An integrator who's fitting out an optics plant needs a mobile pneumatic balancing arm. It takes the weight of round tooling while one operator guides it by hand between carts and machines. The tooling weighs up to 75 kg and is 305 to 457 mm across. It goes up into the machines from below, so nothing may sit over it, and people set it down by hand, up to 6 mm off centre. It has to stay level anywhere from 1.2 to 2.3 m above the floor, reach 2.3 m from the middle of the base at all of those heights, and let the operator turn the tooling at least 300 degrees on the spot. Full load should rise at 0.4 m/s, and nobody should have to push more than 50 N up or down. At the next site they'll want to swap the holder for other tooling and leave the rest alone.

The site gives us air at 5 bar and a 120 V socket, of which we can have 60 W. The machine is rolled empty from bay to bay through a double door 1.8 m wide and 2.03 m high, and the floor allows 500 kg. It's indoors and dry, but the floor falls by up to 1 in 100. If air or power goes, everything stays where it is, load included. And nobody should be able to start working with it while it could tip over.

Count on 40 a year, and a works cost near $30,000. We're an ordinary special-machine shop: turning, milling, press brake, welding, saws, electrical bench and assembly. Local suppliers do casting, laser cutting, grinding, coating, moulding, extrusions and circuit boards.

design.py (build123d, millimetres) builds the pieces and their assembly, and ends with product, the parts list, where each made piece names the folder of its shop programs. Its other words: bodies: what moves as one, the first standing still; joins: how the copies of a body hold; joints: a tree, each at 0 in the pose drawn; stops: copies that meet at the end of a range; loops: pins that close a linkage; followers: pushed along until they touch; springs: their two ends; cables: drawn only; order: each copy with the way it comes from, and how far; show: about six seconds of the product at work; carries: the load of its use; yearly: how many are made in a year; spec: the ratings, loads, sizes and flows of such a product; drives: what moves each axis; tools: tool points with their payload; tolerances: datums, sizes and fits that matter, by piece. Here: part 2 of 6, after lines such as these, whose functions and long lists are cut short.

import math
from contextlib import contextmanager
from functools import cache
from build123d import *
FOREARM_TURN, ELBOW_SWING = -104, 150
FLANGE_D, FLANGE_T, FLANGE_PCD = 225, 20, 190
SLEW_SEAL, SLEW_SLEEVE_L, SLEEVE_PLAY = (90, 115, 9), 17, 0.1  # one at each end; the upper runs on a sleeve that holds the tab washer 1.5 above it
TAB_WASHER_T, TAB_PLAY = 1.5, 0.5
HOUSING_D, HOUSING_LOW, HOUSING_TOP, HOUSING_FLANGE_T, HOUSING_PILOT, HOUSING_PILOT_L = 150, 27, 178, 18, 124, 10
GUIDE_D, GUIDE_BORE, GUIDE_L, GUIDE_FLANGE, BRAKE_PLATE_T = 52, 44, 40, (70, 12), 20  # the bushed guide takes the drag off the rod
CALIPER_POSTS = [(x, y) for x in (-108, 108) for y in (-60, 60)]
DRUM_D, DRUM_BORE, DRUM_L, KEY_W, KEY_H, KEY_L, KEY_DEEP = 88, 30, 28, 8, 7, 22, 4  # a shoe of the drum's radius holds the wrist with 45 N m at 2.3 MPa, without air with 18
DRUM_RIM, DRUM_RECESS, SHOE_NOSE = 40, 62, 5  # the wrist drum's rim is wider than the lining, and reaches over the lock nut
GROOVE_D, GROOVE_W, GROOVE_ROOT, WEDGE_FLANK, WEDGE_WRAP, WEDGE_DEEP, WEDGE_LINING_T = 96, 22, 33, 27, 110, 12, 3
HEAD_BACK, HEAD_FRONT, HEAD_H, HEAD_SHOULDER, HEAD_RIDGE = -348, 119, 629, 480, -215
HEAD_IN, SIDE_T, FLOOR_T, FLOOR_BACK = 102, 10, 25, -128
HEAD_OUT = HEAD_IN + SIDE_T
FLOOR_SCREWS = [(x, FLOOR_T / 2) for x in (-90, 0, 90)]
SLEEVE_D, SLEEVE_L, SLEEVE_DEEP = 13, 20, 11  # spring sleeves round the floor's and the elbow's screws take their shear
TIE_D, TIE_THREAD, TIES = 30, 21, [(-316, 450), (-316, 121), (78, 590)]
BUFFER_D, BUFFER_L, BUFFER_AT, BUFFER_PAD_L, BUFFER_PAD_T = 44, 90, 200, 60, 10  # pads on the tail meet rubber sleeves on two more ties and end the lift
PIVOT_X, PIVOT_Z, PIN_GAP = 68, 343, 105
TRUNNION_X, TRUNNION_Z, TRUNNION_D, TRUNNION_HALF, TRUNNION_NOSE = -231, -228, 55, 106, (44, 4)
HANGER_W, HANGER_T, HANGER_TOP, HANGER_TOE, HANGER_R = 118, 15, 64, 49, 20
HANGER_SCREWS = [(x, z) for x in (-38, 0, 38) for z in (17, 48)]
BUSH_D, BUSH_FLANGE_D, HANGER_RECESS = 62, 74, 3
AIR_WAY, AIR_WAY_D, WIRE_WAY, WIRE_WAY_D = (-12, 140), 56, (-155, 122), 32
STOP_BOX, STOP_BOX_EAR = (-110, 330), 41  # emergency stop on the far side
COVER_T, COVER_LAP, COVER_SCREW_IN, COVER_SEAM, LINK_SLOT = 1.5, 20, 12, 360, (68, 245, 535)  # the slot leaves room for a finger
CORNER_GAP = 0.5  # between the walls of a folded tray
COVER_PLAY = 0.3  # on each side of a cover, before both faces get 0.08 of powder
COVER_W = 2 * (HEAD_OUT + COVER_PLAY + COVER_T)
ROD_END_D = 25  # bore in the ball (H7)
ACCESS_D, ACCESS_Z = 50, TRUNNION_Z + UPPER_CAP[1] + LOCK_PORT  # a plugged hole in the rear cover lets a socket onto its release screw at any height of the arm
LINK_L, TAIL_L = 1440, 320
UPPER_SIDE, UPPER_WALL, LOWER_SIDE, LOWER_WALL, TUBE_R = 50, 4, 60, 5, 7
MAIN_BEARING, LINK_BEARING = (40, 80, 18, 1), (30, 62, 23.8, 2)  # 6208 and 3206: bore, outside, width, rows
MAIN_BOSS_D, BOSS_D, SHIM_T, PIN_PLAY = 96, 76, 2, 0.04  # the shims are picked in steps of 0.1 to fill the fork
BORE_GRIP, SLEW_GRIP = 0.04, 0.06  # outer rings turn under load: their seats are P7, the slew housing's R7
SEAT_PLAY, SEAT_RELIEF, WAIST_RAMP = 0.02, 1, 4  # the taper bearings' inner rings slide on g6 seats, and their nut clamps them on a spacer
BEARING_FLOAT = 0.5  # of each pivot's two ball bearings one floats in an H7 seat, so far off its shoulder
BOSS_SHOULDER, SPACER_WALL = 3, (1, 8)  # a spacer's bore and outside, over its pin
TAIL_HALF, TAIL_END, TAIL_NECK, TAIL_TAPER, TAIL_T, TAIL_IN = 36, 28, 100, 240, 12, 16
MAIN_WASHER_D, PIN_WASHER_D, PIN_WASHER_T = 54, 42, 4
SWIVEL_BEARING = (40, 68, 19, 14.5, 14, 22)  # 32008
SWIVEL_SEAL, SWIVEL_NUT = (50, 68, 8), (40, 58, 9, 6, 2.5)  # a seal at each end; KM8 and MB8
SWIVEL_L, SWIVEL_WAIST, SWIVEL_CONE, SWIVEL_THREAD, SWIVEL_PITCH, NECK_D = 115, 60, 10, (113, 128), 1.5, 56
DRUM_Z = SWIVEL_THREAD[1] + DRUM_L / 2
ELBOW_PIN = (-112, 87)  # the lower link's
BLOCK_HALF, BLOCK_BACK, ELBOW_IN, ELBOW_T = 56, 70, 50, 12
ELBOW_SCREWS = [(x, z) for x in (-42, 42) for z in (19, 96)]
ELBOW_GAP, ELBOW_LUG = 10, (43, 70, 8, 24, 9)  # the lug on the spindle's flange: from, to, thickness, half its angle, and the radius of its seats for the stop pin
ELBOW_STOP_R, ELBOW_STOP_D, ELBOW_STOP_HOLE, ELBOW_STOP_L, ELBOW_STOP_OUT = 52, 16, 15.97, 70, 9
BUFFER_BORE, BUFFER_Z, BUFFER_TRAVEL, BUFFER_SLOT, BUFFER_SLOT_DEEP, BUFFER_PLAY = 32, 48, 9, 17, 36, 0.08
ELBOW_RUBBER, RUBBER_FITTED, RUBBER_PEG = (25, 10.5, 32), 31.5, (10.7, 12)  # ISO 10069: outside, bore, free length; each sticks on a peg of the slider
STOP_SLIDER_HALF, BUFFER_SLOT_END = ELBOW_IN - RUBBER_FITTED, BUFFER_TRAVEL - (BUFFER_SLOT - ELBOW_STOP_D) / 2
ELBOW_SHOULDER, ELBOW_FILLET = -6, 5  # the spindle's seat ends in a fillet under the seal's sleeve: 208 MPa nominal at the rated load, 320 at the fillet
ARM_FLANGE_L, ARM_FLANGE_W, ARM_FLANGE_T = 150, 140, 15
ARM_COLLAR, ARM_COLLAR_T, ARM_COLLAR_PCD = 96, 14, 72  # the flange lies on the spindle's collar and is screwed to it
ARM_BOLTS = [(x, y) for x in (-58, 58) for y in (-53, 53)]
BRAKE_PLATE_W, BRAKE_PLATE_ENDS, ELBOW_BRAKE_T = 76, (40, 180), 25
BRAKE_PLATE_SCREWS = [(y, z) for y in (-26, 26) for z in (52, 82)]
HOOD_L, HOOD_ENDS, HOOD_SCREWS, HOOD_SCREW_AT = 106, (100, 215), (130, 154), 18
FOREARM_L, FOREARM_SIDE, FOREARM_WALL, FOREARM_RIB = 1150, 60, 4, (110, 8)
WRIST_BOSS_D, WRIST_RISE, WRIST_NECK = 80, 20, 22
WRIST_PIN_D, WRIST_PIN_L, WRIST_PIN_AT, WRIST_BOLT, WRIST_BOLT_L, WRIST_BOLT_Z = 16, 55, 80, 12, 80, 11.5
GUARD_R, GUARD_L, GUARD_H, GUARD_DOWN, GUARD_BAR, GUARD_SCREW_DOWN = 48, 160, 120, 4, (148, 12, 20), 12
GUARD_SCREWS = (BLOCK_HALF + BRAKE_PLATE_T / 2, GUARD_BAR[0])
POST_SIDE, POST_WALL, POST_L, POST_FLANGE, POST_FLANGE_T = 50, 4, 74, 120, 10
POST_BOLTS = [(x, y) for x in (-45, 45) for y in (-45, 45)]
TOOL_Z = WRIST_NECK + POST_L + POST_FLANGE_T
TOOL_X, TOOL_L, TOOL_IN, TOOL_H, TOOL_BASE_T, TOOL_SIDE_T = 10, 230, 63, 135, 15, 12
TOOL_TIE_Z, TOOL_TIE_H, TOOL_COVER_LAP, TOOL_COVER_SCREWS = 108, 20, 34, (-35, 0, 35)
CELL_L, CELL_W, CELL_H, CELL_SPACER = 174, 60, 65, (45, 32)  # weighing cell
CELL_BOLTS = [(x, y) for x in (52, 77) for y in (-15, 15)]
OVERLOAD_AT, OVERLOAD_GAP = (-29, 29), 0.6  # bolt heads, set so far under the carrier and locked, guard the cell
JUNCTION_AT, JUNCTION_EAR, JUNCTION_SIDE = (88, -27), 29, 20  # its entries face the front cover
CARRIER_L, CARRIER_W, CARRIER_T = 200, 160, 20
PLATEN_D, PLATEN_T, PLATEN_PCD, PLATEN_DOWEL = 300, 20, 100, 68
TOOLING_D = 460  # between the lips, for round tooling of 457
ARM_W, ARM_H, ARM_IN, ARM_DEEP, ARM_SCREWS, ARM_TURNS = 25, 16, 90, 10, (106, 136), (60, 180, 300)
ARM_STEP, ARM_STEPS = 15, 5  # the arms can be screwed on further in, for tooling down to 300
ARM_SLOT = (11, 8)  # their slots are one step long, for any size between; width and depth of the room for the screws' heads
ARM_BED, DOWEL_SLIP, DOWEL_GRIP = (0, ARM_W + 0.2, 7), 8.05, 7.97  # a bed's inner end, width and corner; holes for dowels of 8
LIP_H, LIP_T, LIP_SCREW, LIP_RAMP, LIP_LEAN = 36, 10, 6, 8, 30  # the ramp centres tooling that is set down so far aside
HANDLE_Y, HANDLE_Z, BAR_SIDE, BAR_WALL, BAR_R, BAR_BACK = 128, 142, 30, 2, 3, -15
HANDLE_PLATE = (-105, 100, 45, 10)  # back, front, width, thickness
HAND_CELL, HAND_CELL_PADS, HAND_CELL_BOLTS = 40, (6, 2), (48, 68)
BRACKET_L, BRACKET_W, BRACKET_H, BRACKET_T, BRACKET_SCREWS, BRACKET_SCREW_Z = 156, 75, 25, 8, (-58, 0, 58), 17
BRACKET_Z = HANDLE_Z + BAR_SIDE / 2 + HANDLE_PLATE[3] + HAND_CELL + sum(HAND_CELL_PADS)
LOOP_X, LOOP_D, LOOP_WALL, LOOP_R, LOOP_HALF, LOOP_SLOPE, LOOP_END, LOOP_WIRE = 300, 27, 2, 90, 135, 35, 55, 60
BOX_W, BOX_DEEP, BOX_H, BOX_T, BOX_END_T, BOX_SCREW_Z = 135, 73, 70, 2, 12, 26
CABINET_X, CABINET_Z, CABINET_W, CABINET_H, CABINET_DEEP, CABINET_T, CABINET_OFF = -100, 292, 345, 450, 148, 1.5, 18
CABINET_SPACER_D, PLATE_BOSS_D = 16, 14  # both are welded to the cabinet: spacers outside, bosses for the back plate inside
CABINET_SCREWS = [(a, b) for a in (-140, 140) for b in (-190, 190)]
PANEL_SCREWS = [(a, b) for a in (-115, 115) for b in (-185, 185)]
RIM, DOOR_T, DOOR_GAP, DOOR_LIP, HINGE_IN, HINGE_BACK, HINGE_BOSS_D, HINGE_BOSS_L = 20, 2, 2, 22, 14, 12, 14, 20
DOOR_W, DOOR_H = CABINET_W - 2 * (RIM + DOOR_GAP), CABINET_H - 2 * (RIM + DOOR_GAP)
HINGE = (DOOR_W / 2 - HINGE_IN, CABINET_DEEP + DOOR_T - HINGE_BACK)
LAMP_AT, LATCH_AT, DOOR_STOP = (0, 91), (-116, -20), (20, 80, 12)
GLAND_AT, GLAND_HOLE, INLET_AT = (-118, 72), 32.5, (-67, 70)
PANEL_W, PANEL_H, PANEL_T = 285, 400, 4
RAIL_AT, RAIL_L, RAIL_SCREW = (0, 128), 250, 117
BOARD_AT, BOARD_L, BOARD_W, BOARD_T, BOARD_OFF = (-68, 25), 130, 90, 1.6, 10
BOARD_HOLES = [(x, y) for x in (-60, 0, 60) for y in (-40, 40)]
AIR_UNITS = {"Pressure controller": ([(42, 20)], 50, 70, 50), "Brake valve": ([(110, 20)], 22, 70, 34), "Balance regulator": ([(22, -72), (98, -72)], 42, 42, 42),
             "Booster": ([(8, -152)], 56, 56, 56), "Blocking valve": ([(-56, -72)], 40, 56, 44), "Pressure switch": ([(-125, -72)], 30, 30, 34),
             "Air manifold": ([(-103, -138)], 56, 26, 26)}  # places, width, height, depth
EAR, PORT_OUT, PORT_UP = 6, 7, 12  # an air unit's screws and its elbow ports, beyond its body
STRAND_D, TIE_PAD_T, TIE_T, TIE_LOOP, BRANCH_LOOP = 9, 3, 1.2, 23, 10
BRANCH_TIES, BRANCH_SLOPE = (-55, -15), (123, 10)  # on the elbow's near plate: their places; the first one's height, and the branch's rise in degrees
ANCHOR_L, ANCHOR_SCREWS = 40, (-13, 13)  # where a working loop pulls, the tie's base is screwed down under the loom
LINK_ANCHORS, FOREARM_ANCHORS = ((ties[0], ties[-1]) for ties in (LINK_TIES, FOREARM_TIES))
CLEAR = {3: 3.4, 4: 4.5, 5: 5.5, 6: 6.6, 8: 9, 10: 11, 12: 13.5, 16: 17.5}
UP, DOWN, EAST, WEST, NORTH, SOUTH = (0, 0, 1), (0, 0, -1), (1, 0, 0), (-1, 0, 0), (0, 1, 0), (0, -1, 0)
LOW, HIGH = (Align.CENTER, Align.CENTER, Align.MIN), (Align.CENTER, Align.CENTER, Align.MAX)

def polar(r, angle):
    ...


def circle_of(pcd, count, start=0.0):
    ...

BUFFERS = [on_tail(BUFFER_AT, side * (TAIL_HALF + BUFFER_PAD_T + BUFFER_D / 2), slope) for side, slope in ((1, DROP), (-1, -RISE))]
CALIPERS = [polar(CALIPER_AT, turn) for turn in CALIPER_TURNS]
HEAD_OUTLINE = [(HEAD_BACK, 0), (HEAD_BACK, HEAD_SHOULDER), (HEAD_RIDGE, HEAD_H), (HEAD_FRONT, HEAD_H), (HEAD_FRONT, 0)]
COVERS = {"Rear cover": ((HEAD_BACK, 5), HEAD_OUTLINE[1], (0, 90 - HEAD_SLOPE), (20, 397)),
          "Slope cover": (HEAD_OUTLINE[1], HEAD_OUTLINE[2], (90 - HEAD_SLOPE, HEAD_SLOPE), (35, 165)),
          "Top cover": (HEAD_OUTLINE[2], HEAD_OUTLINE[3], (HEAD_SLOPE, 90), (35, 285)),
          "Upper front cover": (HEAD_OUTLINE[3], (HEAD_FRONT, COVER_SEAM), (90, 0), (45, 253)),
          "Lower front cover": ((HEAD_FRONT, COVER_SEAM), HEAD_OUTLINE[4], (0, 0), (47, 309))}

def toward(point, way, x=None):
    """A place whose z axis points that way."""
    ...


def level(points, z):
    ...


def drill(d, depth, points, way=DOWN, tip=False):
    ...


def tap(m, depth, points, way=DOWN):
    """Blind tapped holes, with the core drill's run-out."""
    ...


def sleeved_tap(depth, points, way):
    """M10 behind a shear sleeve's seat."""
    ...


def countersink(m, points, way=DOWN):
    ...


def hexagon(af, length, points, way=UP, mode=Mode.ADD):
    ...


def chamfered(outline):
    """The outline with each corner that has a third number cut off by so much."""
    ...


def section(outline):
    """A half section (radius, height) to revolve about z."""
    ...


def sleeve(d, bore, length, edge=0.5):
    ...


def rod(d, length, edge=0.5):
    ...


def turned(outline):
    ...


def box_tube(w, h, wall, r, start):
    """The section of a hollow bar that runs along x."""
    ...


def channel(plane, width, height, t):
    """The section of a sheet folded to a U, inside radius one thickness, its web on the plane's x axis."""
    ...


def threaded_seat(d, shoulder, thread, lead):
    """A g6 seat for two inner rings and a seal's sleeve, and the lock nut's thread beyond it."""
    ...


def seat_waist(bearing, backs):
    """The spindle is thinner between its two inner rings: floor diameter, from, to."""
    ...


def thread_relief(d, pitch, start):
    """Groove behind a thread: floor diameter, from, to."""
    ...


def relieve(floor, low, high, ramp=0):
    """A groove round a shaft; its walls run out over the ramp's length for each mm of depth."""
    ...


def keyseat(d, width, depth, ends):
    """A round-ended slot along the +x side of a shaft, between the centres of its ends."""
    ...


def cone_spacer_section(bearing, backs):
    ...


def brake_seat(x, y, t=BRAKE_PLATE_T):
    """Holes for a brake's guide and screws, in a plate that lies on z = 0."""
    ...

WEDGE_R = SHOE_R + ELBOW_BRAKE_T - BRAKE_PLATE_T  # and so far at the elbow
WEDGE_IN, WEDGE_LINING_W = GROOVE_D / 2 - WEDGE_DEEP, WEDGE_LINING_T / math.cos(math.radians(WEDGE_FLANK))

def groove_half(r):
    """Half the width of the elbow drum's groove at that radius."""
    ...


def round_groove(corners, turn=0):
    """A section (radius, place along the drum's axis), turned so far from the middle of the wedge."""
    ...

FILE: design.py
def make_wedge_lining():
    outer = [(r, groove_half(r)) for r in (WEDGE_IN, GROOVE_D / 2)]
    with BuildPart() as lining:
        revolve(round_groove(outer + [(r, y - WEDGE_LINING_W) for r, y in outer[::-1]], -WEDGE_WRAP / 2), Axis((0, 0, -WEDGE_R), NORTH), WEDGE_WRAP)
    return lining.part


# ---- Head ----
def make_head_floor():
    with BuildPart() as floor:
        with Locations(((FLOOR_BACK + HEAD_FRONT) / 2, 0)):
            Box(HEAD_FRONT - FLOOR_BACK, 2 * HEAD_IN, FLOOR_T, align=LOW)
        drill(HOUSING_PILOT + 0.6, FLOOR_T, [(0, 0, FLOOR_T)])
        drill(12, FLOOR_T, level(circle_of(FLANGE_PCD, 6), FLOOR_T))
        drill(10, FLOOR_T, level(CALIPERS, FLOOR_T))
        drill(8, FLOOR_T, level(CALIPER_POSTS, FLOOR_T))
        for side in (-1, 1):
            sleeved_tap(30, [(x, side * HEAD_IN, z) for x, z in FLOOR_SCREWS], (0, -side, 0))
    return floor.part


def cover_place(name):
    """A cover's own axes on the head: x along the outline, z inward from its outer face."""
    (x0, z0), (x1, z1) = COVERS[name][:2]
    along = Vector(x1 - x0, 0, z1 - z0).normalized()
    inward = Vector(along.Z, 0, -along.X)
    return toward(Vector(x0, 0, z0) - inward * 2 * COVER_T, inward, along)


def cover_screws():
    spots = [(cover_place(name) * Pos(s, 0, COVER_SCREW_IN)).position for name in COVERS for s in COVERS[name][3]]
    return [(p.X, p.Z) for p in spots]


def make_head_side():
    with BuildPart() as side:
        with BuildSketch():
            Polygon(*HEAD_OUTLINE[::-1], align=None)
            for at, d in (((PIVOT_X, PIVOT_Z), MAIN_BEARING[0]), ((PIVOT_X, PIVOT_Z + PIN_GAP), LINK_BEARING[0]), (AIR_WAY, AIR_WAY_D), (WIRE_WAY, WIRE_WAY_D)):
                with Locations(at):
                    Circle(d / 2, mode=Mode.SUBTRACT)
        extrude(amount=SIDE_T)
        drill(SLEEVE_D, SIDE_T, level(FLOOR_SCREWS, SIDE_T))
        drill(CLEAR[10], SIDE_T, level(TIES + BUFFERS, SIDE_T))
        drill(10, SIDE_T, [(TRUNNION_X + x, z, SIDE_T) for x, z in HANGER_SCREWS])
        drill(8, SIDE_T, [(CABINET_X + a, CABINET_Z + b, SIDE_T) for a, b in CABINET_SCREWS])
        drill(5, SIDE_T, level(cover_screws(), SIDE_T))
        drill(4, SIDE_T, [(STOP_BOX[0] + a, STOP_BOX[1], SIDE_T) for a in (-STOP_BOX_EAR, STOP_BOX_EAR)])
    return side.part


def tapped_bar(d, length, depth, edge):
    with BuildPart() as bar:
        revolve(section(rod(d, length, edge)), Axis.Z)
        tap(10, depth, [(0, 0, length)])
        tap(10, depth, [(0, 0, 0)], UP)
    return bar.part


def make_head_tie():
    return tapped_bar(TIE_D, 2 * HEAD_IN, TIE_THREAD, 1)


def make_hanger():
    with BuildPart() as hanger:
        with BuildSketch() as outline:
            with Locations((0, -HANGER_TOE)):
                Rectangle(HANGER_W, HANGER_TOE + HANGER_TOP - TRUNNION_Z, align=(Align.CENTER, Align.MIN))
            fillet(outline.vertices().group_by(Axis.Y)[0], HANGER_R)
        extrude(amount=HANGER_T)
        drill(BUSH_D, HANGER_T, [(0, 0, HANGER_T)])
        drill(BUSH_FLANGE_D, HANGER_RECESS, [(0, 0, HANGER_T)])
        drill(CLEAR[10], HANGER_T, [(x, z - TRUNNION_Z, HANGER_T) for x, z in HANGER_SCREWS])
    return hanger.part


def trunnion_bush_section():
    bore, seat, flange, length = TRUNNION_D / 2 + 0.05, BUSH_D / 2 + 0.03, TRUNNION_HALF + 0.3 - HEAD_OUT, HANGER_T - HANGER_RECESS
    return [(bore, flange, 1), (BUSH_FLANGE_D / 2, flange, 0.5), (BUSH_FLANGE_D / 2, 0), (seat, 0), (seat, length, 1), (bore, length, 0.5)]


def make_trunnion_bush():
    return turned(trunnion_bush_section())


def head_cover(name):
    start, end, turns, screws = COVERS[name]
    length, off = math.dist(start, end), 2 * COVER_T
    first, last = (math.tan(math.radians(turn / 2)) for turn in turns)
    with BuildPart() as cover:
        extrude(channel(Plane.YZ.offset(0.3), COVER_W, COVER_LAP, COVER_T), length - 0.6, dir=EAST)
        for x, run in ((0.3, -COVER_T * first), (length - 0.3, COVER_T * last)):  # the web runs on to meet its neighbour
            if run:
                with Locations((x + run / 2, 0)):
                    Box(abs(run), COVER_W - 2 * off, COVER_T, align=LOW)
        for x, lean in ((0.3, first), (length - 0.3, -last)):  # the flanges are mitred
            if lean:
                with BuildSketch(Plane.XZ):
                    Polygon((x, off), (x + lean * (COVER_LAP - off), COVER_LAP), (x, COVER_LAP), align=None)
                extrude(amount=COVER_W, both=True, mode=Mode.SUBTRACT)
        drill(CLEAR[5], COVER_W, [(s, COVER_W / 2, COVER_SCREW_IN) for s in screws], SOUTH)
        if start[0] == end[0] == HEAD_BACK:
            drill(ACCESS_D, COVER_T, [(ACCESS_Z - start[1], 0, COVER_T)])
        if start[0] == end[0] == HEAD_FRONT:  # the links pass
            width, low, high = LINK_SLOT
            with BuildSketch():
                with Locations((start[1] - (low + high) / 2, 0)):
                    RectangleRounded(high - low, width, 6)
            extrude(amount=COVER_T, mode=Mode.SUBTRACT)
    return cover.part


def make_rear_cover():
    return head_cover("Rear cover")


def make_slope_cover():
    return head_cover("Slope cover")


def make_top_cover():
    return head_cover("Top cover")


def make_upper_front_cover():
    return head_cover("Upper front cover")


def make_lower_front_cover():
    return head_cover("Lower front cover")


# ---- Lift links ----
def cope_start(side, d):
    """Where a tube that is coped to a boss begins, from the boss's axis: its horns are cut back to a land."""
    return round(math.sqrt((d / 2) ** 2 - (side / 2 - 2) ** 2))


def link_tube(side, wall, head_boss, anchors=()):
    start = cope_start(side, head_boss)
    with BuildPart() as link:
        extrude(box_tube(side, side, wall, TUBE_R, start), LINK_L - start - cope_start(side, BOSS_D), dir=EAST)
        drill(head_boss, side, [(0, side / 2, 0)], SOUTH)
        drill(BOSS_D, side, [(LINK_L, side / 2, 0)], SOUTH)
        drill(4, wall, [(LINK_L / 2, 0, -side / 2)], UP)  # vent for welding
        for x in anchors:
            drill(5, wall, [(x + a, 0, side / 2) for a in ANCHOR_SCREWS])
    return link.part


def make_upper_link():
    return link_tube(UPPER_SIDE, UPPER_WALL, BOSS_D, LINK_ANCHORS)


def make_lower_link():
    return link_tube(LOWER_SIDE, LOWER_WALL, MAIN_BOSS_D)


def boss_section(d, half, bearing):
    """The bearing at +z is pressed against its shoulder; the other floats."""
    tight, free, deep, waist = (bearing[1] - BORE_GRIP) / 2, bearing[1] / 2, half - bearing[2], bearing[1] / 2 - BOSS_SHOULDER
    return [(free, -half, 1), (d / 2, -half, 1), (d / 2, half, 1), (tight, half, 1), (tight, deep), (waist, deep), (waist, BEARING_FLOAT - deep), (free, BEARING_FLOAT - deep)]


MAIN_BOSS = boss_section(MAIN_BOSS_D, HEAD_IN - SHIM_T, MAIN_BEARING)
UPPER_BOSS = boss_section(BOSS_D, HEAD_IN - SHIM_T, LINK_BEARING)
ELBOW_BOSS = boss_section(BOSS_D, ELBOW_IN - SHIM_T, LINK_BEARING)


def make_main_boss():
    return turned(MAIN_BOSS)


def make_upper_boss():
    return turned(UPPER_BOSS)


def make_elbow_boss():
    return turned(ELBOW_BOSS)


def spacer_section(half, bearing):
    return sleeve(bearing[0] + SPACER_WALL[1], bearing[0] + SPACER_WALL[0], 2 * (half - SHIM_T - bearing[2]))


MAIN_SPACER, UPPER_SPACER, ELBOW_SPACER = spacer_section(HEAD_IN, MAIN_BEARING), spacer_section(HEAD_IN, LINK_BEARING), spacer_section(ELBOW_IN, LINK_BEARING)


def make_main_spacer():  # the pin's end screws clamp both inner rings through it
    return turned(MAIN_SPACER)


def make_upper_spacer():
    return turned(UPPER_SPACER)


def make_elbow_spacer():
    return turned(ELBOW_SPACER)


def make_tail_cheek():
    root = MAIN_BOSS_D / 2 + 4
    with BuildPart() as cheek:
        with BuildSketch():
            edge = [(0, root), (-TAIL_NECK, TAIL_HALF), (-TAIL_TAPER, TAIL_HALF), (-TAIL_L, TAIL_END)]
            Polygon(*edge, *[(x, -y) for x, y in edge[::-1]], align=None)
            Circle(MAIN_BOSS_D / 2, mode=Mode.SUBTRACT)
            with Locations((-TAIL_L, 0)):
                Circle(TAIL_END)
                Circle(ROD_END_D / 2, mode=Mode.SUBTRACT)
        extrude(amount=TAIL_T)
    return cheek.part


def make_buffer_pad():
    with BuildPart() as pad:
        with BuildSketch():
            RectangleRounded(BUFFER_PAD_L, BUFFER_L, 4)
        extrude(amount=BUFFER_PAD_T)
    return pad.part


PINS = {"Main pin": (MAIN_BEARING[0], HEAD_OUT), "Upper pin": (LINK_BEARING[0], HEAD_OUT), "Elbow pin": (LINK_BEARING[0], ELBOW_IN + ELBOW_T), "Tail pin": (ROD_END_D, TAIL_IN + TAIL_T)}  # hole, half the grip
PIN_THREAD = 19


def pin_size(name):
    hole, half = PINS[name]
    return hole - PIN_PLAY, 2 * half - 0.4


def make_main_pin():
    return tapped_bar(*pin_size("Main pin"), PIN_THREAD, 1)


def make_upper_pin():
    return tapped_bar(*pin_size("Upper pin"), PIN_THREAD, 1)


def make_elbow_pin():
    return tapped_bar(*pin_size("Elbow pin"), PIN_THREAD, 1)


def make_tail_pin():
    return tapped_bar(*pin_size("Tail pin"), PIN_THREAD, 1)


MAIN_WASHER, PIN_WASHER = sleeve(MAIN_WASHER_D, 10.5, PIN_WASHER_T), sleeve(PIN_WASHER_D, 10.5, PIN_WASHER_T)


def make_main_washer():
    return turned(MAIN_WASHER)


def make_pin_washer():
    return turned(PIN_WASHER)


# ---- Elbow, forearm and wrist ----
def make_elbow_plate():
    (x, z), r = ELBOW_PIN, BOSS_D / 2
    brow = polar(r, 60)
    with BuildPart() as plate:
        with BuildSketch() as outline:
            Polygon((-62, 0), (BLOCK_HALF, 0), (BLOCK_HALF, 138), (x + brow[0], z + PIN_GAP + brow[1]), (x - r, z + PIN_GAP), (x - r, z), (x, z - r), (-62, z - r), align=None)
            fillet([v for v in outline.vertices() if (v.X, v.Y) == (-62, z - r)], 20)
            fillet(outline.vertices().group_by(Axis.Y)[0], 5)
            with Locations((x, z), (x, z + PIN_GAP)):
                Circle(r)
                Circle(LINK_BEARING[0] / 2, mode=Mode.SUBTRACT)
        extrude(amount=ELBOW_T)
        drill(SLEEVE_D, ELBOW_T, level(ELBOW_SCREWS, ELBOW_T))
        drill(5, ELBOW_T, [(BRANCH_TIES[0] + a, BRANCH_SLOPE[0] + b, ELBOW_T) for a, b in (polar(r, BRANCH_SLOPE[1]) for r in ANCHOR_SCREWS)])  # for the loom; both plates are alike
    return plate.part


SWIVEL_CONES = (SWIVEL_CONE, SWIVEL_L - SWIVEL_CONE)  # the backs of the two inner rings


def swivel_bore():
    """The seats for bearings and seals that elbow block and wrist boss share."""
    cup, low, high = (SWIVEL_BEARING[1] - BORE_GRIP) / 2, SWIVEL_CONES[0] + SWIVEL_BEARING[2], SWIVEL_CONES[1] - SWIVEL_BEARING[2]
    return [(cup, SWIVEL_L, 1), (cup, high), (SWIVEL_WAIST / 2, high), (SWIVEL_WAIST / 2, low), (cup, low), (cup, 0, 1)]


WRIST_BOSS = [(WRIST_BOSS_D / 2, 0, 1), (WRIST_BOSS_D / 2, SWIVEL_L, 1), *swivel_bore()]


def make_elbow_block():
    with BuildPart() as block:
        with Locations(((BLOCK_HALF - BLOCK_BACK) / 2, 0)):
            Box(BLOCK_HALF + BLOCK_BACK, 2 * ELBOW_IN, SWIVEL_L, align=LOW)
        drill(WRIST_BOSS_D - 5, SWIVEL_L, [(0, 0, SWIVEL_L)])
        revolve(section([(WRIST_BOSS_D / 2, 0), (WRIST_BOSS_D / 2, SWIVEL_L), *swivel_bore()]), Axis.Z)
        for side in (-1, 1):
            sleeved_tap(28, [(x, side * ELBOW_IN, z) for x, z in ELBOW_SCREWS], (0, -side, 0))
        tap(10, 17, [(BLOCK_HALF, y, z) for y, z in BRAKE_PLATE_SCREWS], WEST)
        drill(BUFFER_BORE, 2 * ELBOW_IN, [(-ELBOW_STOP_R, -ELBOW_IN, BUFFER_Z)], NORTH)
        with BuildSketch():
            with Locations((-ELBOW_STOP_R, 0)):
                SlotCenterToCenter(2 * BUFFER_SLOT_END, BUFFER_SLOT, rotation=90)
        extrude(amount=BUFFER_SLOT_DEEP, mode=Mode.SUBTRACT)
    return block.part


SLIDER_END_SECTION = [((BUFFER_BORE - BUFFER_PLAY) / 2, STOP_SLIDER_HALF, 0.5), (RUBBER_PEG[0] / 2, STOP_SLIDER_HALF), (RUBBER_PEG[0] / 2, STOP_SLIDER_HALF + RUBBER_PEG[1], 1), (0, STOP_SLIDER_HALF + RUBBER_PEG[1])]
STOP_SLIDER = [(r, -z, *edge) for r, z, *edge in SLIDER_END_SECTION[::-1]] + SLIDER_END_SECTION


def make_stop_slider():
    with BuildPart() as slider:
        revolve(section(STOP_SLIDER), Axis.Z)
        drill(ELBOW_STOP_HOLE, BUFFER_BORE, [(0, -BUFFER_BORE / 2, 0)], NORTH)
    return slider.part


def spindle_section(foot):
    """From the axis round that foot to the seat's shoulder, and on to the drum's end."""
    top = SWIVEL_THREAD[1] + DRUM_L - 0.5
    return [*foot, *threaded_seat(SWIVEL_NUT[0], foot[-1][1], SWIVEL_THREAD, 1), (DRUM_BORE / 2 - 0.02, SWIVEL_THREAD[1]), (DRUM_BORE / 2 - 0.02, top, 1), (0, top)]


SEAL_LAND = [(NECK_D / 2, -1, 0.5), (SWIVEL_SEAL[0] / 2, -1), (SWIVEL_SEAL[0] / 2, SWIVEL_CONE, 1)]
COLLAR_TOP, POST_SPIGOT, POST_SPIGOT_L = -ELBOW_GAP - ARM_FLANGE_T, POST_SIDE - 2 * POST_WALL - 0.5, 12
COLLAR_END, ARM_COLLAR_SCREWS = COLLAR_TOP - ARM_COLLAR_T, circle_of(ARM_COLLAR_PCD, 8, 22.5)

ELBOW_SPINDLE = spindle_section([(0, COLLAR_END), (ARM_COLLAR / 2, COLLAR_END, 1), (ARM_COLLAR / 2, COLLAR_TOP, 0.5), (NECK_D / 2 - SEAT_PLAY, COLLAR_TOP), (NECK_D / 2 - SEAT_PLAY, ELBOW_SHOULDER, 0.5)])
ELBOW_COVE = ((SWIVEL_NUT[0] - SEAT_PLAY) / 2, ELBOW_SHOULDER, ELBOW_FILLET)
WRIST_SPINDLE = spindle_section([(0, -WRIST_NECK - POST_SPIGOT_L), (POST_SPIGOT / 2, -WRIST_NECK - POST_SPIGOT_L, 1), (POST_SPIGOT / 2, -WRIST_NECK), (NECK_D / 2, -WRIST_NECK), *SEAL_LAND])
BOLT_SEAT, BOLT_SEAT_D, BOLT_THREAD = NECK_D / 2 - 2.5, 24, 18
KEY_ENDS = (DRUM_Z - (KEY_L - KEY_W) / 2, DRUM_Z + (KEY_L - KEY_W) / 2)
TAB_ENDS = (SWIVEL_THREAD[0] - 1, SWIVEL_THREAD[1] + 4)


def swivel_spindle(outline):
    revolve(section(outline), Axis.Z)
    relieve(*seat_waist(SWIVEL_BEARING, SWIVEL_CONES), ramp=WAIST_RAMP)
    relieve(*thread_relief(SWIVEL_NUT[0], SWIVEL_PITCH, SWIVEL_THREAD[0]))
    keyseat(SWIVEL_NUT[0], SWIVEL_NUT[3], SWIVEL_NUT[4] + TAB_PLAY, TAB_ENDS)
    keyseat(DRUM_BORE, KEY_W, KEY_DEEP, KEY_ENDS)
    tap(10, PIN_THREAD, [(0, 0, outline[-1][1])])


def make_elbow_spindle():
    with BuildPart() as spindle:
        swivel_spindle(ELBOW_SPINDLE)
        fillet(spindle.edges().filter_by_position(Axis.Z, ELBOW_SHOULDER - 0.1, ELBOW_SHOULDER + 0.1).filter_by(GeomType.CIRCLE).sort_by(SortBy.RADIUS)[0], ELBOW_FILLET)
        drill(CLEAR[8], ARM_COLLAR_T, level(ARM_COLLAR_SCREWS, COLLAR_END), UP)
        countersink(8, level(ARM_COLLAR_SCREWS, COLLAR_END), UP)
    return spindle.part


def make_wrist_spindle():
    with BuildPart() as spindle:
        swivel_spindle(WRIST_SPINDLE)
        drill(BOLT_SEAT_D, NECK_D / 2 - BOLT_SEAT, [(NECK_D / 2, 0, -WRIST_BOLT_Z)], WEST)
        tap(WRIST_BOLT, BOLT_THREAD, [(BOLT_SEAT, 0, -WRIST_BOLT_Z)], WEST)
    return spindle.part


SWIVEL_SLEEVE, SWIVEL_SPACER = sleeve(SWIVEL_SEAL[0], SWIVEL_BEARING[0] + SLEEVE_PLAY, SWIVEL_CONE, 1), cone_spacer_section(SWIVEL_BEARING, SWIVEL_CONES)


def make_swivel_seal_sleeve():
    return turned(SWIVEL_SLEEVE)


ELBOW_SLEEVE = [((SWIVEL_BEARING[0] + SLEEVE_PLAY) / 2, ELBOW_SHOULDER, ELBOW_FILLET), (NECK_D / 2, ELBOW_SHOULDER, 0.5), *SEAL_LAND, ((SWIVEL_BEARING[0] + SLEEVE_PLAY) / 2, SWIVEL_CONE, 0.5)]


def make_elbow_seal_sleeve():  # it bridges the spindle's fillet and is the lower bearing's shoulder
    return turned(ELBOW_SLEEVE)


def make_swivel_spacer():
    return turned(SWIVEL_SPACER)


RIM_OUT = (DRUM_RIM - DRUM_L) / 2
ELBOW_DRUM = sleeve(GROOVE_D, DRUM_BORE, DRUM_L, 1)
WRIST_DRUM = [(DRUM_BORE / 2, 0, 1), (DRUM_RECESS / 2, 0), (DRUM_RECESS / 2, -RIM_OUT, 0.5), (DRUM_D / 2, -RIM_OUT, 0.5),
              (DRUM_D / 2, DRUM_L + RIM_OUT, 0.5), (DRUM_RECESS / 2, DRUM_L + RIM_OUT, 0.5), (DRUM_RECESS / 2, DRUM_L), (DRUM_BORE / 2, DRUM_L, 1)]
KEYWAY_TO = DRUM_BORE / 2 + KEY_H - KEY_DEEP + 0.3


def keyed_drum(outline):
    revolve(section(outline), Axis.Z)
    Box(KEYWAY_TO, KEY_W, DRUM_L, align=(Align.MIN, Align.CENTER, Align.MIN), mode=Mode.SUBTRACT)


def make_elbow_drum():
    flanks = [(r, DRUM_L / 2 + side * groove_half(r)) for r, side in ((GROOVE_ROOT, -1), (GROOVE_D, -1), (GROOVE_D, 1), (GROOVE_ROOT, 1))]
    with BuildPart() as drum:
        keyed_drum(ELBOW_DRUM)
        revolve(section(flanks), Axis.Z, mode=Mode.SUBTRACT)
    return drum.part


def make_wrist_drum():
    with BuildPart() as drum:
        keyed_drum(WRIST_DRUM)
    return drum.part


def arm_flange(bore, bolt):
    with BuildSketch() as outline:
        RectangleRounded(ARM_FLANGE_L, ARM_FLANGE_W, 4)
        Circle(bore / 2, mode=Mode.SUBTRACT)
    extrude(outline.sketch, ARM_FLANGE_T)
    drill(bolt, ARM_FLANGE_T, level(ARM_BOLTS, ARM_FLANGE_T))


def make_spindle_flange():
    with BuildPart() as flange:
        arm_flange(NECK_D, 10)
        drill(8, ARM_FLANGE_T, level(ARM_COLLAR_SCREWS, ARM_FLANGE_T))
    return flange.part


def make_forearm_flange():
    with BuildPart() as flange:
        arm_flange(ARM_COLLAR + 0.5, CLEAR[10])
    return flange.part


def make_elbow_lug():
    inner, outer, t, half, seat = ELBOW_LUG
    with BuildPart() as lug:
        with BuildSketch():
            Polygon(*[polar(r, side * half) for r, side in ((inner, -1), (outer, -1), (outer, 1), (inner, 1))], align=None)
            with Locations(*[Rot(0, 0, side * (180 - ELBOW_SWING)) * Pos(ELBOW_STOP_R, side * (seat - ELBOW_STOP_D / 2)) for side in (-1, 1)]):
                Circle(seat, mode=Mode.SUBTRACT)
        extrude(amount=t)
    return lug.part


def make_elbow_brake_plate():
    low, high = BRAKE_PLATE_ENDS
    with BuildPart() as plate:
        with BuildSketch():
            with Locations((0, (low + high) / 2)):
                RectangleRounded(BRAKE_PLATE_W, high - low, 3)
        extrude(amount=ELBOW_BRAKE_T)
        brake_seat(0, DRUM_Z, ELBOW_BRAKE_T)
        drill(CLEAR[10], ELBOW_BRAKE_T, level(BRAKE_PLATE_SCREWS, ELBOW_BRAKE_T))
        for side in (-1, 1):
            tap(4, 8, [(side * BRAKE_PLATE_W / 2, z, HOOD_SCREW_AT) for z in HOOD_SCREWS], (-side, 0, 0))
    return plate.part


HOOD_W = BRAKE_PLATE_W + 2 * (COVER_PLAY + COVER_T)
HOOD_H = HOOD_ENDS[1] - HOOD_ENDS[0]
HOOD_HOLES = [(HOOD_SCREW_AT, HOOD_ENDS[1] - z) for z in HOOD_SCREWS]


def make_brake_hood():
    """Top, near wall and end wall; it lies on its top."""
    bend, far = 2 * COVER_T, COVER_T - HOOD_W / 2
    with BuildPart() as hood:
        extrude(channel(Plane.YZ.offset(0.5).shift_origin((0.5, -HOOD_W / 2, 0)), 2 * HOOD_W, HOOD_H, COVER_T), HOOD_L - bend - CORNER_GAP - 0.5, dir=EAST)
        extrude(channel(Plane.XZ.offset(HOOD_W / 2), 2 * HOOD_L, HOOD_H, COVER_T), HOOD_W - bend - CORNER_GAP, dir=NORTH)
        split(bisect_by=Plane.YZ.offset(0.5))
        split(bisect_by=Plane.XZ.offset(-far), keep=Keep.BOTTOM)
        with Locations((HOOD_L - bend, (HOOD_W - COVER_T) / 2, bend + 1)):  # the walls close the corner
            Box(2 * bend, COVER_T, HOOD_H - bend - 1, align=LOW)
        with Locations((HOOD_L - COVER_T / 2, -CORNER_GAP / 2, bend + 1)):
            Box(COVER_T, -2 * far - CORNER_GAP, HOOD_H - bend - 1, align=LOW)
        drill(CLEAR[4], COVER_T, [(x, HOOD_W / 2, z) for x, z in HOOD_HOLES], SOUTH)
    return hood.part


def make_hood_cheek():  # the far wall is welded on, as the brake can't fold so deep a channel
    with BuildPart() as cheek:
        with BuildSketch() as outline:
            with Locations((0.5, 0)):
                Rectangle(HOOD_L - 0.5, HOOD_H, align=Align.MIN)
            fillet(outline.vertices().group_by(Axis.Y)[0].sort_by(Axis.X)[-1], 2 * COVER_T)
        extrude(amount=COVER_T)
        drill(CLEAR[4], COVER_T, level(HOOD_HOLES, COVER_T))
    return cheek.part


FOREARM_ENDS = (10 - ARM_FLANGE_L / 2, FOREARM_L - cope_start(FOREARM_SIDE, WRIST_BOSS_D))


def make_forearm():
    with BuildPart() as arm:
        extrude(box_tube(FOREARM_SIDE, FOREARM_SIDE, FOREARM_WALL, TUBE_R, FOREARM_ENDS[0]), FOREARM_ENDS[1] - FOREARM_ENDS[0], dir=EAST)
        drill(WRIST_BOSS_D, FOREARM_SIDE, [(FOREARM_L, 0, FOREARM_SIDE / 2)])
        drill(5, FOREARM_WALL, [(x + a, 0, FOREARM_SIDE / 2) for x in FOREARM_ANCHORS for a in ANCHOR_SCREWS])
    return arm.part


def make_forearm_rib():
    length, t = FOREARM_RIB
    with BuildPart() as rib:
        with BuildSketch():
            Polygon((0, 0), (length, 0), (length, 4), (0, ARM_FLANGE_T - 1), align=None)
        extrude(amount=t)
    return rib.part


def make_wrist_boss():
    return turned(WRIST_BOSS)


WRIST_PIN = rod(WRIST_PIN_D, WRIST_PIN_L)


def make_wrist_stop_pin():
    return turned(WRIST_PIN)


UNDER_FOREARM = WRIST_RISE + FOREARM_SIDE  # below the top of the wrist boss


def make_wrist_brake_plate():
    with BuildPart() as plate:
        with Locations((0, UNDER_FOREARM)):
            Box(2 * GUARD_R, BRAKE_PLATE_ENDS[1] - UNDER_FOREARM, BRAKE_PLATE_T, align=(Align.CENTER, Align.MIN, Align.MIN))
        brake_seat(0, DRUM_Z)
        for side in (-1, 1):
            tap(5, 11, [(side * GUARD_R, UNDER_FOREARM + GUARD_SCREW_DOWN, BRAKE_PLATE_T / 2)], (-side, 0, 0))
    return plate.part


def make_guard_bar():
    with BuildPart() as bar:
        Box(2 * GUARD_R, GUARD_BAR[2], GUARD_BAR[1], align=(Align.CENTER, Align.MIN, Align.MIN))
        for side in (-1, 1):
            tap(5, 11, [(side * GUARD_R, GUARD_SCREW_DOWN, GUARD_BAR[1] / 2)], (-side, 0, 0))
    return bar.part


def make_wrist_guard():
    inner = GUARD_R + COVER_PLAY
    with BuildPart() as guard:
        with BuildSketch():
            with Locations((GUARD_L, 0)):
                SlotCenterToCenter(2 * GUARD_L, 2 * (inner + COVER_T))
                SlotCenterToCenter(2 * GUARD_L, 2 * inner, mode=Mode.SUBTRACT)
                Rectangle(2 * GUARD_L, GUARD_L, align=(Align.MIN, Align.CENTER), mode=Mode.SUBTRACT)
        extrude(amount=GUARD_H)
        drill(CLEAR[5], 2 * GUARD_L, [(x, GUARD_L, GUARD_SCREW_DOWN - GUARD_DOWN) for x in GUARD_SCREWS], SOUTH)
    return guard.part


# ---- Tool ----
def make_tool_post():
    with BuildPart() as post:
        extrude(box_tube(POST_SIDE, POST_SIDE, POST_WALL, TUBE_R, 0), POST_L, dir=EAST)
    return post.part


def make_post_flange():
    with BuildPart() as flange:
        with BuildSketch():
            RectangleRounded(POST_FLANGE, POST_FLANGE, 5)
        extrude(amount=POST_FLANGE_T)
        drill(CLEAR[8], POST_FLANGE_T, level(POST_BOLTS, POST_FLANGE_T))
    return flange.part


CELL_FIXED, CELL_LIVE = [(TOOL_X - x, y) for x, y in CELL_BOLTS], [(TOOL_X + x, y) for x, y in CELL_BOLTS]
TOOL_ENDS = (TOOL_X - TOOL_L / 2, TOOL_X + TOOL_L / 2)
LOOM_WAY, LOOM_WAY_D = (95, 33), 32  # tapped for a gland, which grips both screened cables and the switch's lead
TOOL_GLAND_HOLES = [(-5, -3, STRAND_D), (5, -3, STRAND_D), (0, 8, 4)]
JUNCTION_SCREWS = [(JUNCTION_AT[0], JUNCTION_AT[1] + end * JUNCTION_EAR) for end in (-1, 1)]


def make_tool_base():
    with BuildPart() as base:
        with Locations((TOOL_X, 0)):
            Box(TOOL_L, 2 * TOOL_IN, TOOL_BASE_T, align=LOW)
        drill(LOOM_WAY_D, TOOL_BASE_T, level([LOOM_WAY], TOOL_BASE_T))
        drill(8, TOOL_BASE_T, level(POST_BOLTS, TOOL_BASE_T))
        drill(4, TOOL_BASE_T, level(JUNCTION_SCREWS, TOOL_BASE_T))
        drill(CLEAR[8], TOOL_BASE_T, level(CELL_FIXED, 0), UP)
        countersink(8, level(CELL_FIXED, 0), UP)
        for x, way in zip(TOOL_ENDS, (EAST, WEST)):
            tap(4, 8, [(x, 0, TOOL_BASE_T / 2)], way)
    return base.part


def make_tool_side():
    with BuildPart() as side:
        Box(TOOL_L - 2 * COVER_T, TOOL_H, TOOL_SIDE_T, align=(Align.CENTER, Align.MIN, Align.MIN))
        drill(6, TOOL_SIDE_T, [(x, BRACKET_Z + BRACKET_SCREW_Z - TOOL_Z, TOOL_SIDE_T) for x in BRACKET_SCREWS])
        tap(6, 14, [(x, TOOL_H, TOOL_SIDE_T / 2) for x in OVERLOAD_AT], SOUTH)
    return side.part


def make_tool_tie():
    with BuildPart() as tie:
        Box(2 * TOOL_IN, TOOL_TIE_H, TOOL_SIDE_T, align=LOW)
        drill(4, TOOL_SIDE_T, [(y, 0, TOOL_SIDE_T) for y in TOOL_COVER_SCREWS])
    return tie.part


TOOL_COVER_W = 2 * (TOOL_IN + TOOL_SIDE_T + COVER_T) + 0.6


def make_tool_cover():
    with BuildPart() as cover:
        extrude(channel(Plane.YZ, TOOL_COVER_W, TOOL_COVER_LAP, COVER_T), TOOL_H, dir=EAST)
        drill(CLEAR[4], COVER_T, [(TOOL_TIE_Z, y, COVER_T) for y in TOOL_COVER_SCREWS] + [(TOOL_BASE_T / 2, 0, COVER_T)])
    return cover.part


def make_cell_spacer():
    length, height = CELL_SPACER
    with BuildPart() as spacer:
        with Locations(((CELL_L - length) / 2, 0)):
            Box(length, CELL_W, height, align=LOW)
        drill(CLEAR[8], height, level(CELL_BOLTS, height))
    return spacer.part


PLATEN_SCREWS, PLATEN_DOWELS = circle_of(PLATEN_PCD, 6, 30), [(0, -PLATEN_DOWEL), (0, PLATEN_DOWEL)]
ARM_HOLES = range(ARM_SCREWS[0] - ARM_STEPS * ARM_STEP, ARM_SCREWS[1] + 1, ARM_STEP)
LIP_RAMP_H = LIP_RAMP / math.tan(math.radians(LIP_LEAN))


def make_platen_carrier():
    with BuildPart() as carrier:
        with BuildSketch():
            RectangleRounded(CARRIER_L, CARRIER_W, 15)
        extrude(amount=CARRIER_T)
        drill(CLEAR[8], CARRIER_T, level(CELL_LIVE, CARRIER_T))
        countersink(8, level(CELL_LIVE, CARRIER_T))
        drill(10, CARRIER_T, level(PLATEN_SCREWS, CARRIER_T))  # tool face: 6 x M10 on 100, two dowels
        drill(DOWEL_GRIP, CARRIER_T, level(PLATEN_DOWELS, CARRIER_T))
    return carrier.part


def make_platen():
    with BuildPart() as platen:
        Cylinder(PLATEN_D / 2, PLATEN_T, align=LOW)
        with BuildSketch(Plane.XY.offset(PLATEN_T - ARM_DEEP)):
            with PolarLocations(PLATEN_D / 2, 3, ARM_TURNS[0]):
                RectangleRounded(PLATEN_D - 2 * ARM_BED[0], *ARM_BED[1:])
        extrude(amount=ARM_DEEP, mode=Mode.SUBTRACT)
        drill(6, PLATEN_T - ARM_DEEP, [(*polar(r, turn), PLATEN_T - ARM_DEEP) for r in ARM_HOLES for turn in ARM_TURNS])
        drill(CLEAR[10], PLATEN_T, level(PLATEN_SCREWS, PLATEN_T))
        countersink(10, level(PLATEN_SCREWS, PLATEN_T))
        drill(DOWEL_SLIP, PLATEN_T, level(PLATEN_DOWELS, PLATEN_T))
    return platen.part


def make_platen_arm():
    with BuildPart() as arm:
        with Locations((ARM_IN, 0)):
            Box(TOOLING_D / 2 - ARM_IN, ARM_W, ARM_H, align=(Align.MIN, Align.CENTER, Align.MIN))
        for width, z in ((CLEAR[6], 0), (ARM_SLOT[0], ARM_H - ARM_SLOT[1])):
            with BuildSketch(Plane.XY.offset(z)):
                with Locations(*[(r + ARM_STEP / 2, 0) for r in ARM_SCREWS]):
                    SlotCenterToCenter(ARM_STEP, width)
            extrude(amount=ARM_H, mode=Mode.SUBTRACT)
        tap(5, 12, [(TOOLING_D / 2, y, ARM_H / 2) for y in (-LIP_SCREW, LIP_SCREW)], WEST)
    return arm.part


def make_platen_lip():
    with BuildPart() as lip:
        with BuildSketch() as outline:
            Rectangle(ARM_W, LIP_H, align=(Align.CENTER, Align.MIN))
            fillet(outline.vertices().group_by(Axis.Y)[-1], 5)
        extrude(amount=LIP_T)
        with BuildSketch(Plane.YZ):
            Polygon((LIP_H - LIP_RAMP_H, 0), (LIP_H, 0), (LIP_H, LIP_RAMP), align=None)
        extrude(amount=ARM_W, both=True, mode=Mode.SUBTRACT)
        drill(CLEAR[5], LIP_T, [(y, ARM_H / 2, LIP_T) for y in (-LIP_SCREW, LIP_SCREW)])
    return lip.part


BRACKET_CELL = HANDLE_Y - TOOL_IN - TOOL_SIDE_T


def make_cell_bracket():
    with BuildPart() as bracket:
        with BuildSketch(Plane.YZ):
            Polygon((0, 0), (BRACKET_W, 0), (BRACKET_W, BRACKET_T), (BRACKET_T, BRACKET_T), (BRACKET_T, BRACKET_H), (0, BRACKET_H), align=None)
        extrude(amount=BRACKET_L / 2, both=True)
        drill(CLEAR[6], BRACKET_T, [(x, 0, BRACKET_SCREW_Z) for x in BRACKET_SCREWS], NORTH)
        drill(CLEAR[6], BRACKET_T, [(end * x, BRACKET_CELL, BRACKET_T) for x in HAND_CELL_BOLTS for end in (-1, 1)])  # drilled at both ends to serve both sides
    return bracket.part


def make_handle_plate():
    back, front, width, t = HANDLE_PLATE
    with BuildPart() as plate:
        with BuildSketch():
            with Locations(((back + front) / 2, 0)):
                RectangleRounded(front - back, width, 3)
        extrude(amount=t)
        drill(CLEAR[6], t, [(TOOL_X - x, 0, t) for x in HAND_CELL_BOLTS])
    return plate.part


BAR_FRONT = LOOP_X - 4


def make_handle_bar():
    with BuildPart() as bar:
        extrude(box_tube(BAR_SIDE, BAR_SIDE, BAR_WALL, BAR_R, BAR_BACK), BAR_FRONT - BAR_BACK, dir=EAST)
        drill(LOOP_D, BAR_SIDE, [(LOOP_X, BAR_SIDE / 2, 0)], SOUTH)
    return bar.part


def make_handle_loop():
    far = 2 * LOOP_R
    with BuildPart() as loop:
        with BuildLine():
            Line((far, LOOP_END), (far, LOOP_HALF))
            ThreePointArc((far, LOOP_HALF), (LOOP_R, LOOP_HALF + LOOP_R), (0, LOOP_HALF))
            Line((0, LOOP_HALF), (0, -LOOP_HALF))
            ThreePointArc((0, -LOOP_HALF), (LOOP_R, -LOOP_HALF - LOOP_R), (far, -LOOP_HALF))
            Line((far, -LOOP_HALF), (far, -LOOP_END))
        with BuildSketch(Plane(origin=(far, LOOP_END, 0), z_dir=NORTH)):
            Circle(LOOP_D / 2)
            Circle(LOOP_D / 2 - LOOP_WALL, mode=Mode.SUBTRACT)
        sweep()
        drill(10, LOOP_D / 2, [(-LOOP_D / 2, LOOP_WIRE, 0)], EAST)  # the switch lead enters
    return loop.part


def make_switch_box():
    with BuildPart() as box:
        extrude(channel(Plane.YZ, BOX_H, BOX_DEEP, BOX_T), BOX_W / 2, both=True)
    return box.part


def make_switch_box_end():
    with BuildPart() as end:
        with BuildSketch() as outline:
            with Locations((BOX_T / 2, 0)):
                Rectangle(BOX_DEEP - BOX_T, BOX_H - 2 * BOX_T - 0.2)
            fillet(outline.vertices().group_by(Axis.X)[0], 3)
            Circle(LOOP_D / 2 + 0.05, mode=Mode.SUBTRACT)
        extrude(amount=BOX_END_T)
        tap(4, 8, [(BOX_DEEP / 2, y, BOX_END_T / 2) for y in (-BOX_SCREW_Z, BOX_SCREW_Z)], WEST)
    return end.part


LID_SCREWS = [(side * (BOX_W - BOX_END_T) / 2, z) for side in (-1, 1) for z in (-BOX_SCREW_Z, BOX_SCREW_Z)]


def make_switch_lid():
    with BuildPart() as lid:
        with BuildSketch():
            RectangleRounded(BOX_W, BOX_H, 2)
        extrude(amount=BOX_T)
        drill(CLEAR[4], BOX_T, level(LID_SCREWS, BOX_T))
        drill(12.3, BOX_T, [(0, 0, BOX_T)])
    return lid.part


# ---- Cabinet ----
CABINET_WAYS = [((x - CABINET_X, z - CABINET_Z), d) for (x, z), d in ((AIR_WAY, AIR_WAY_D), (WIRE_WAY, WIRE_WAY_D))]


def make_cabinet():
    bend = 2 * CABINET_T
    with BuildPart() as tray:
        extrude(channel(Plane.XZ, CABINET_W, CABINET_DEEP, CABINET_T), CABINET_H / 2 - bend - CORNER_GAP, both=True)
        extrude(channel(Plane.YZ, CABINET_H, CABINET_DEEP, CABINET_T), CABINET_W / 2 - bend - CORNER_GAP, both=True)
        with Locations(*[(side * (CABINET_W - CABINET_T) / 2, 0, bend + 1) for side in (-1, 1)]):  # the side walls close the corners
            Box(CABINET_T, CABINET_H, CABINET_DEEP - bend - 1, align=LOW)
        with Locations(*[(0, side * (CABINET_H - CABINET_T) / 2, bend + 1) for side in (-1, 1)]):
            Box(CABINET_W - bend - 2 * CORNER_GAP, CABINET_T, CABINET_DEEP - bend - 1, align=LOW)
        drill(CLEAR[8], CABINET_T, level(CABINET_SCREWS, CABINET_T))
        for (at, _), d in zip(CABINET_WAYS, (AIR_WAY_D, GLAND_HOLE)):
            drill(d, CABINET_T, level([at], CABINET_T))
        drill(CLEAR[8], CABINET_H, [(HINGE[0], CABINET_H / 2, HINGE[1])], SOUTH)
        drill(GLAND_HOLE, CABINET_T, [(CABINET_W / 2, *GLAND_AT)], WEST)
        drill(40.5, CABINET_T, [(INLET_AT[0], CABINET_H / 2, INLET_AT[1])], SOUTH)
    return tray.part


def make_cabinet_rim():
    with BuildPart() as rim:
        with BuildSketch():
            RectangleRounded(CABINET_W, CABINET_H, 2)
            RectangleRounded(CABINET_W - 2 * RIM, CABINET_H - 2 * RIM, 1, mode=Mode.SUBTRACT)
        extrude(amount=DOOR_T)
    return rim.part


def make_door_stop():
    with BuildPart() as stop:
        Box(*DOOR_STOP, align=LOW)
    return stop.part


HINGE_BOSS = sleeve(HINGE_BOSS_D, 8, HINGE_BOSS_L)


def make_hinge_boss():
    return turned(HINGE_BOSS)


def make_door():
    """It lies on its face; x and y are the cabinet's with y turned over."""
    with BuildPart() as door:
        extrude(channel(Plane.YZ, DOOR_H, DOOR_LIP, DOOR_T), DOOR_W / 2, both=True)
        drill(6.3, DOOR_H, [(HINGE[0], DOOR_H / 2, HINGE_BACK)], SOUTH)
        drill(22.5, DOOR_T, [(LAMP_AT[0], -LAMP_AT[1], DOOR_T)])
        drill(16.3, DOOR_T, [(LATCH_AT[0], -LATCH_AT[1], DOOR_T)])
    return door.part


CABINET_SPACER = sleeve(CABINET_SPACER_D, CLEAR[8], CABINET_OFF)


def make_cabinet_spacer():
    return turned(CABINET_SPACER)


PLATE_BOSS = sleeve(PLATE_BOSS_D, 8, CABINET_OFF)


def make_plate_boss():
    return turned(PLATE_BOSS)


def unit_screws(name):
    places, _, height, _ = AIR_UNITS[name]
    return [(a, b + end * (height / 2 + EAR)) for a, b in places for end in (-1, 1)]


RAIL_SCREWS = [(RAIL_AT[0] + end * RAIL_SCREW, RAIL_AT[1]) for end in (-1, 1)]
BOARD_POSTS = [(BOARD_AT[0] + x, BOARD_AT[1] + y) for x, y in BOARD_HOLES]
EARTH_STUD = (130, 75)


def make_back_plate():
    with BuildPart() as plate:
        with BuildSketch():
            RectangleRounded(PANEL_W, PANEL_H, 5)
        extrude(amount=PANEL_T)
        drill(CLEAR[8], PANEL_T, level(PANEL_SCREWS, PANEL_T))
        for (at, _), d in zip(CABINET_WAYS, (AIR_WAY_D, GLAND_HOLE + 9.5)):
            drill(d, PANEL_T, level([at], PANEL_T))
        drill(4, PANEL_T, level(RAIL_SCREWS + [EARTH_STUD] + [p for name in AIR_UNITS for p in unit_screws(name)], PANEL_T))
        drill(3, PANEL_T, level(BOARD_POSTS, PANEL_T))
    return plate.part


def make_controller_board():
    with BuildPart() as board:
        Box(BOARD_L, BOARD_W, BOARD_T, align=LOW)
        drill(3.2, BOARD_T, level(BOARD_HOLES, BOARD_T))
    return board.part


# ---- Standard fasteners ----
SOCKET_HEAD = {3: (5.5, 2.5), 4: (7, 3), 5: (8.5, 4), 6: (10, 5), 8: (13, 6), 10: (16, 8), 12: (18, 10), 16: (24, 14)}  # head, key
BUTTON_HEAD = {4: (7.6, 2.2, 2.5), 5: (9.5, 2.75, 3), 8: (14, 4.4, 5), 10: (17.5, 5.5, 6)}  # head, height, key
NUTS, THIN_NUTS = {4: (7, 3.2), 10: (16, 8.4), 12: (18, 10.8)}, {6: (10, 3.2), 8: (13, 4), 12: (18, 6), 16: (24, 8)}  # flats, height
HEX_HEAD = {6: (10, 4), 12: (18, 7.5)}
WASHERS = {8: (8.4, 16, 1.6), 10: (10.5, 20, 2), 12: (13, 24, 2.5)}


def shank(m, length):
    return [(0, -length), (m / 2, -length, min(0.6, 0.12 * m))]


@cache
def socket_screw(m, length):
    head, key = SOCKET_HEAD[m]
    with BuildPart() as screw:
        revolve(section([*shank(m, length), (m / 2, 0), (head / 2, 0), (head / 2, m, 0.08 * m), (0, m)]), Axis.Z)
        hexagon(key, 0.55 * m, [(0, 0, m)], DOWN, Mode.SUBTRACT)
    return screw.part


@cache
def button_screw(m, length):
    head, high, key = BUTTON_HEAD[m]
    with BuildPart() as screw:
        with BuildSketch(Plane.XZ):
            with BuildLine():
                Polyline((0.4 * head - 0.2 * m, high), (0, high), *chamfered([*shank(m, length), (m / 2, 0)]), (head / 2, 0), (head / 2, 0.15 * high))
                RadiusArc((head / 2, 0.15 * high), (0.4 * head - 0.2 * m, high), -0.6 * head)
            make_face()
        revolve(axis=Axis.Z)
        hexagon(key, 0.7 * high, [(0, 0, high)], DOWN, Mode.SUBTRACT)
    return screw.part


@cache
def countersunk_screw(m, length):
    with BuildPart() as screw:
        revolve(section([*shank(m, length), (m / 2, -0.62 * m), (1.12 * m, 0), (0, 0)]), Axis.Z)
        hexagon(SOCKET_HEAD[m][1] - 1, 0.4 * m, [(0, 0, 0)], DOWN, Mode.SUBTRACT)
    return screw.part


def hex_outline(af, high):
    edge = 0.06 * af
    return [(0, 0), (af / 2, 0), (0.58 * af, edge), (0.58 * af, high - edge), (af / 2, high), (0, high)]


def hex_head(af, high):
    hexagon(af, high, [(0, 0, 0)])
    revolve(section(hex_outline(af, high)), Axis.Z, mode=Mode.INTERSECT)


@cache
def hex_bolt(m, length):
    with BuildPart() as bolt:
        hex_head(*HEX_HEAD[m])
        revolve(section([*shank(m, length), (m / 2, 0), (0, 0)]), Axis.Z)
    return bolt.part


@cache
def nut(d, af=None, high=None):
    af, high = (af, high) if af else NUTS[d]
    with BuildPart() as piece:
        hex_head(af, high)
        drill(d, high, [(0, 0, high)])
    return piece.part


def lock_nut(m):
    af, high = NUTS[m]
    with BuildPart() as piece:
        hex_head(af, high)
        revolve(section([(0, high), (af / 2 - 0.5, high), (af / 2 - 0.5, high + 3, 1.1), (0, high + 3)]), Axis.Z)
        drill(m, high + 3, [(0, 0, high + 3)])
    return piece.part


def make_shear_sleeve():  # 13.5 across when free; drawn as driven in
    with BuildPart() as piece:
        revolve(section(sleeve(SLEEVE_D + 0.08, 10.5, SLEEVE_L, 0.4)), Axis.Z)
        Box(SLEEVE_D, 1, SLEEVE_L, align=(Align.MIN, Align.CENTER, Align.MIN), mode=Mode.SUBTRACT)
    return piece.part


def make_earth_stud():
    return turned([(0, 0), (2.75, 0), (2.75, 1, 0.25), (2, 1), (2, 10, 0.4), (0, 10)])

@cache
def ring(bore, d, high):
    with BuildPart() as piece:
        Cylinder(d / 2, high, align=LOW)
        drill(bore, high, [(0, 0, high)])
    return piece.part


@cache
def dowel(d, length):
    return turned(rod(d, length, d / 10))


# ---- Bearings, seals and lock nuts ----
def roller_geometry(bearing):
    """Roller diameter and half taper, the lean of its axis, the height of the common apex and the roller's distance from it."""
    bore, od, width, _, angle, _ = bearing
    d, mean = 0.235 * (od - bore), (bore + od) / 4
    lean = math.radians(angle) / (1 + d / 2 / mean)
    return d, math.radians(angle) - lean, lean, 0.47 * width - mean / math.tan(lean), mean / math.sin(lean)


@cache
def taper_cup(bearing):
    _, od, _, cup, angle, _ = bearing
    apex, slope = roller_geometry(bearing)[3], math.tan(math.radians(angle))
    return turned([(0.04 - apex * slope, 0), (od / 2, 0, 1), (od / 2, cup), (0.04 + (cup - apex) * slope, cup)])
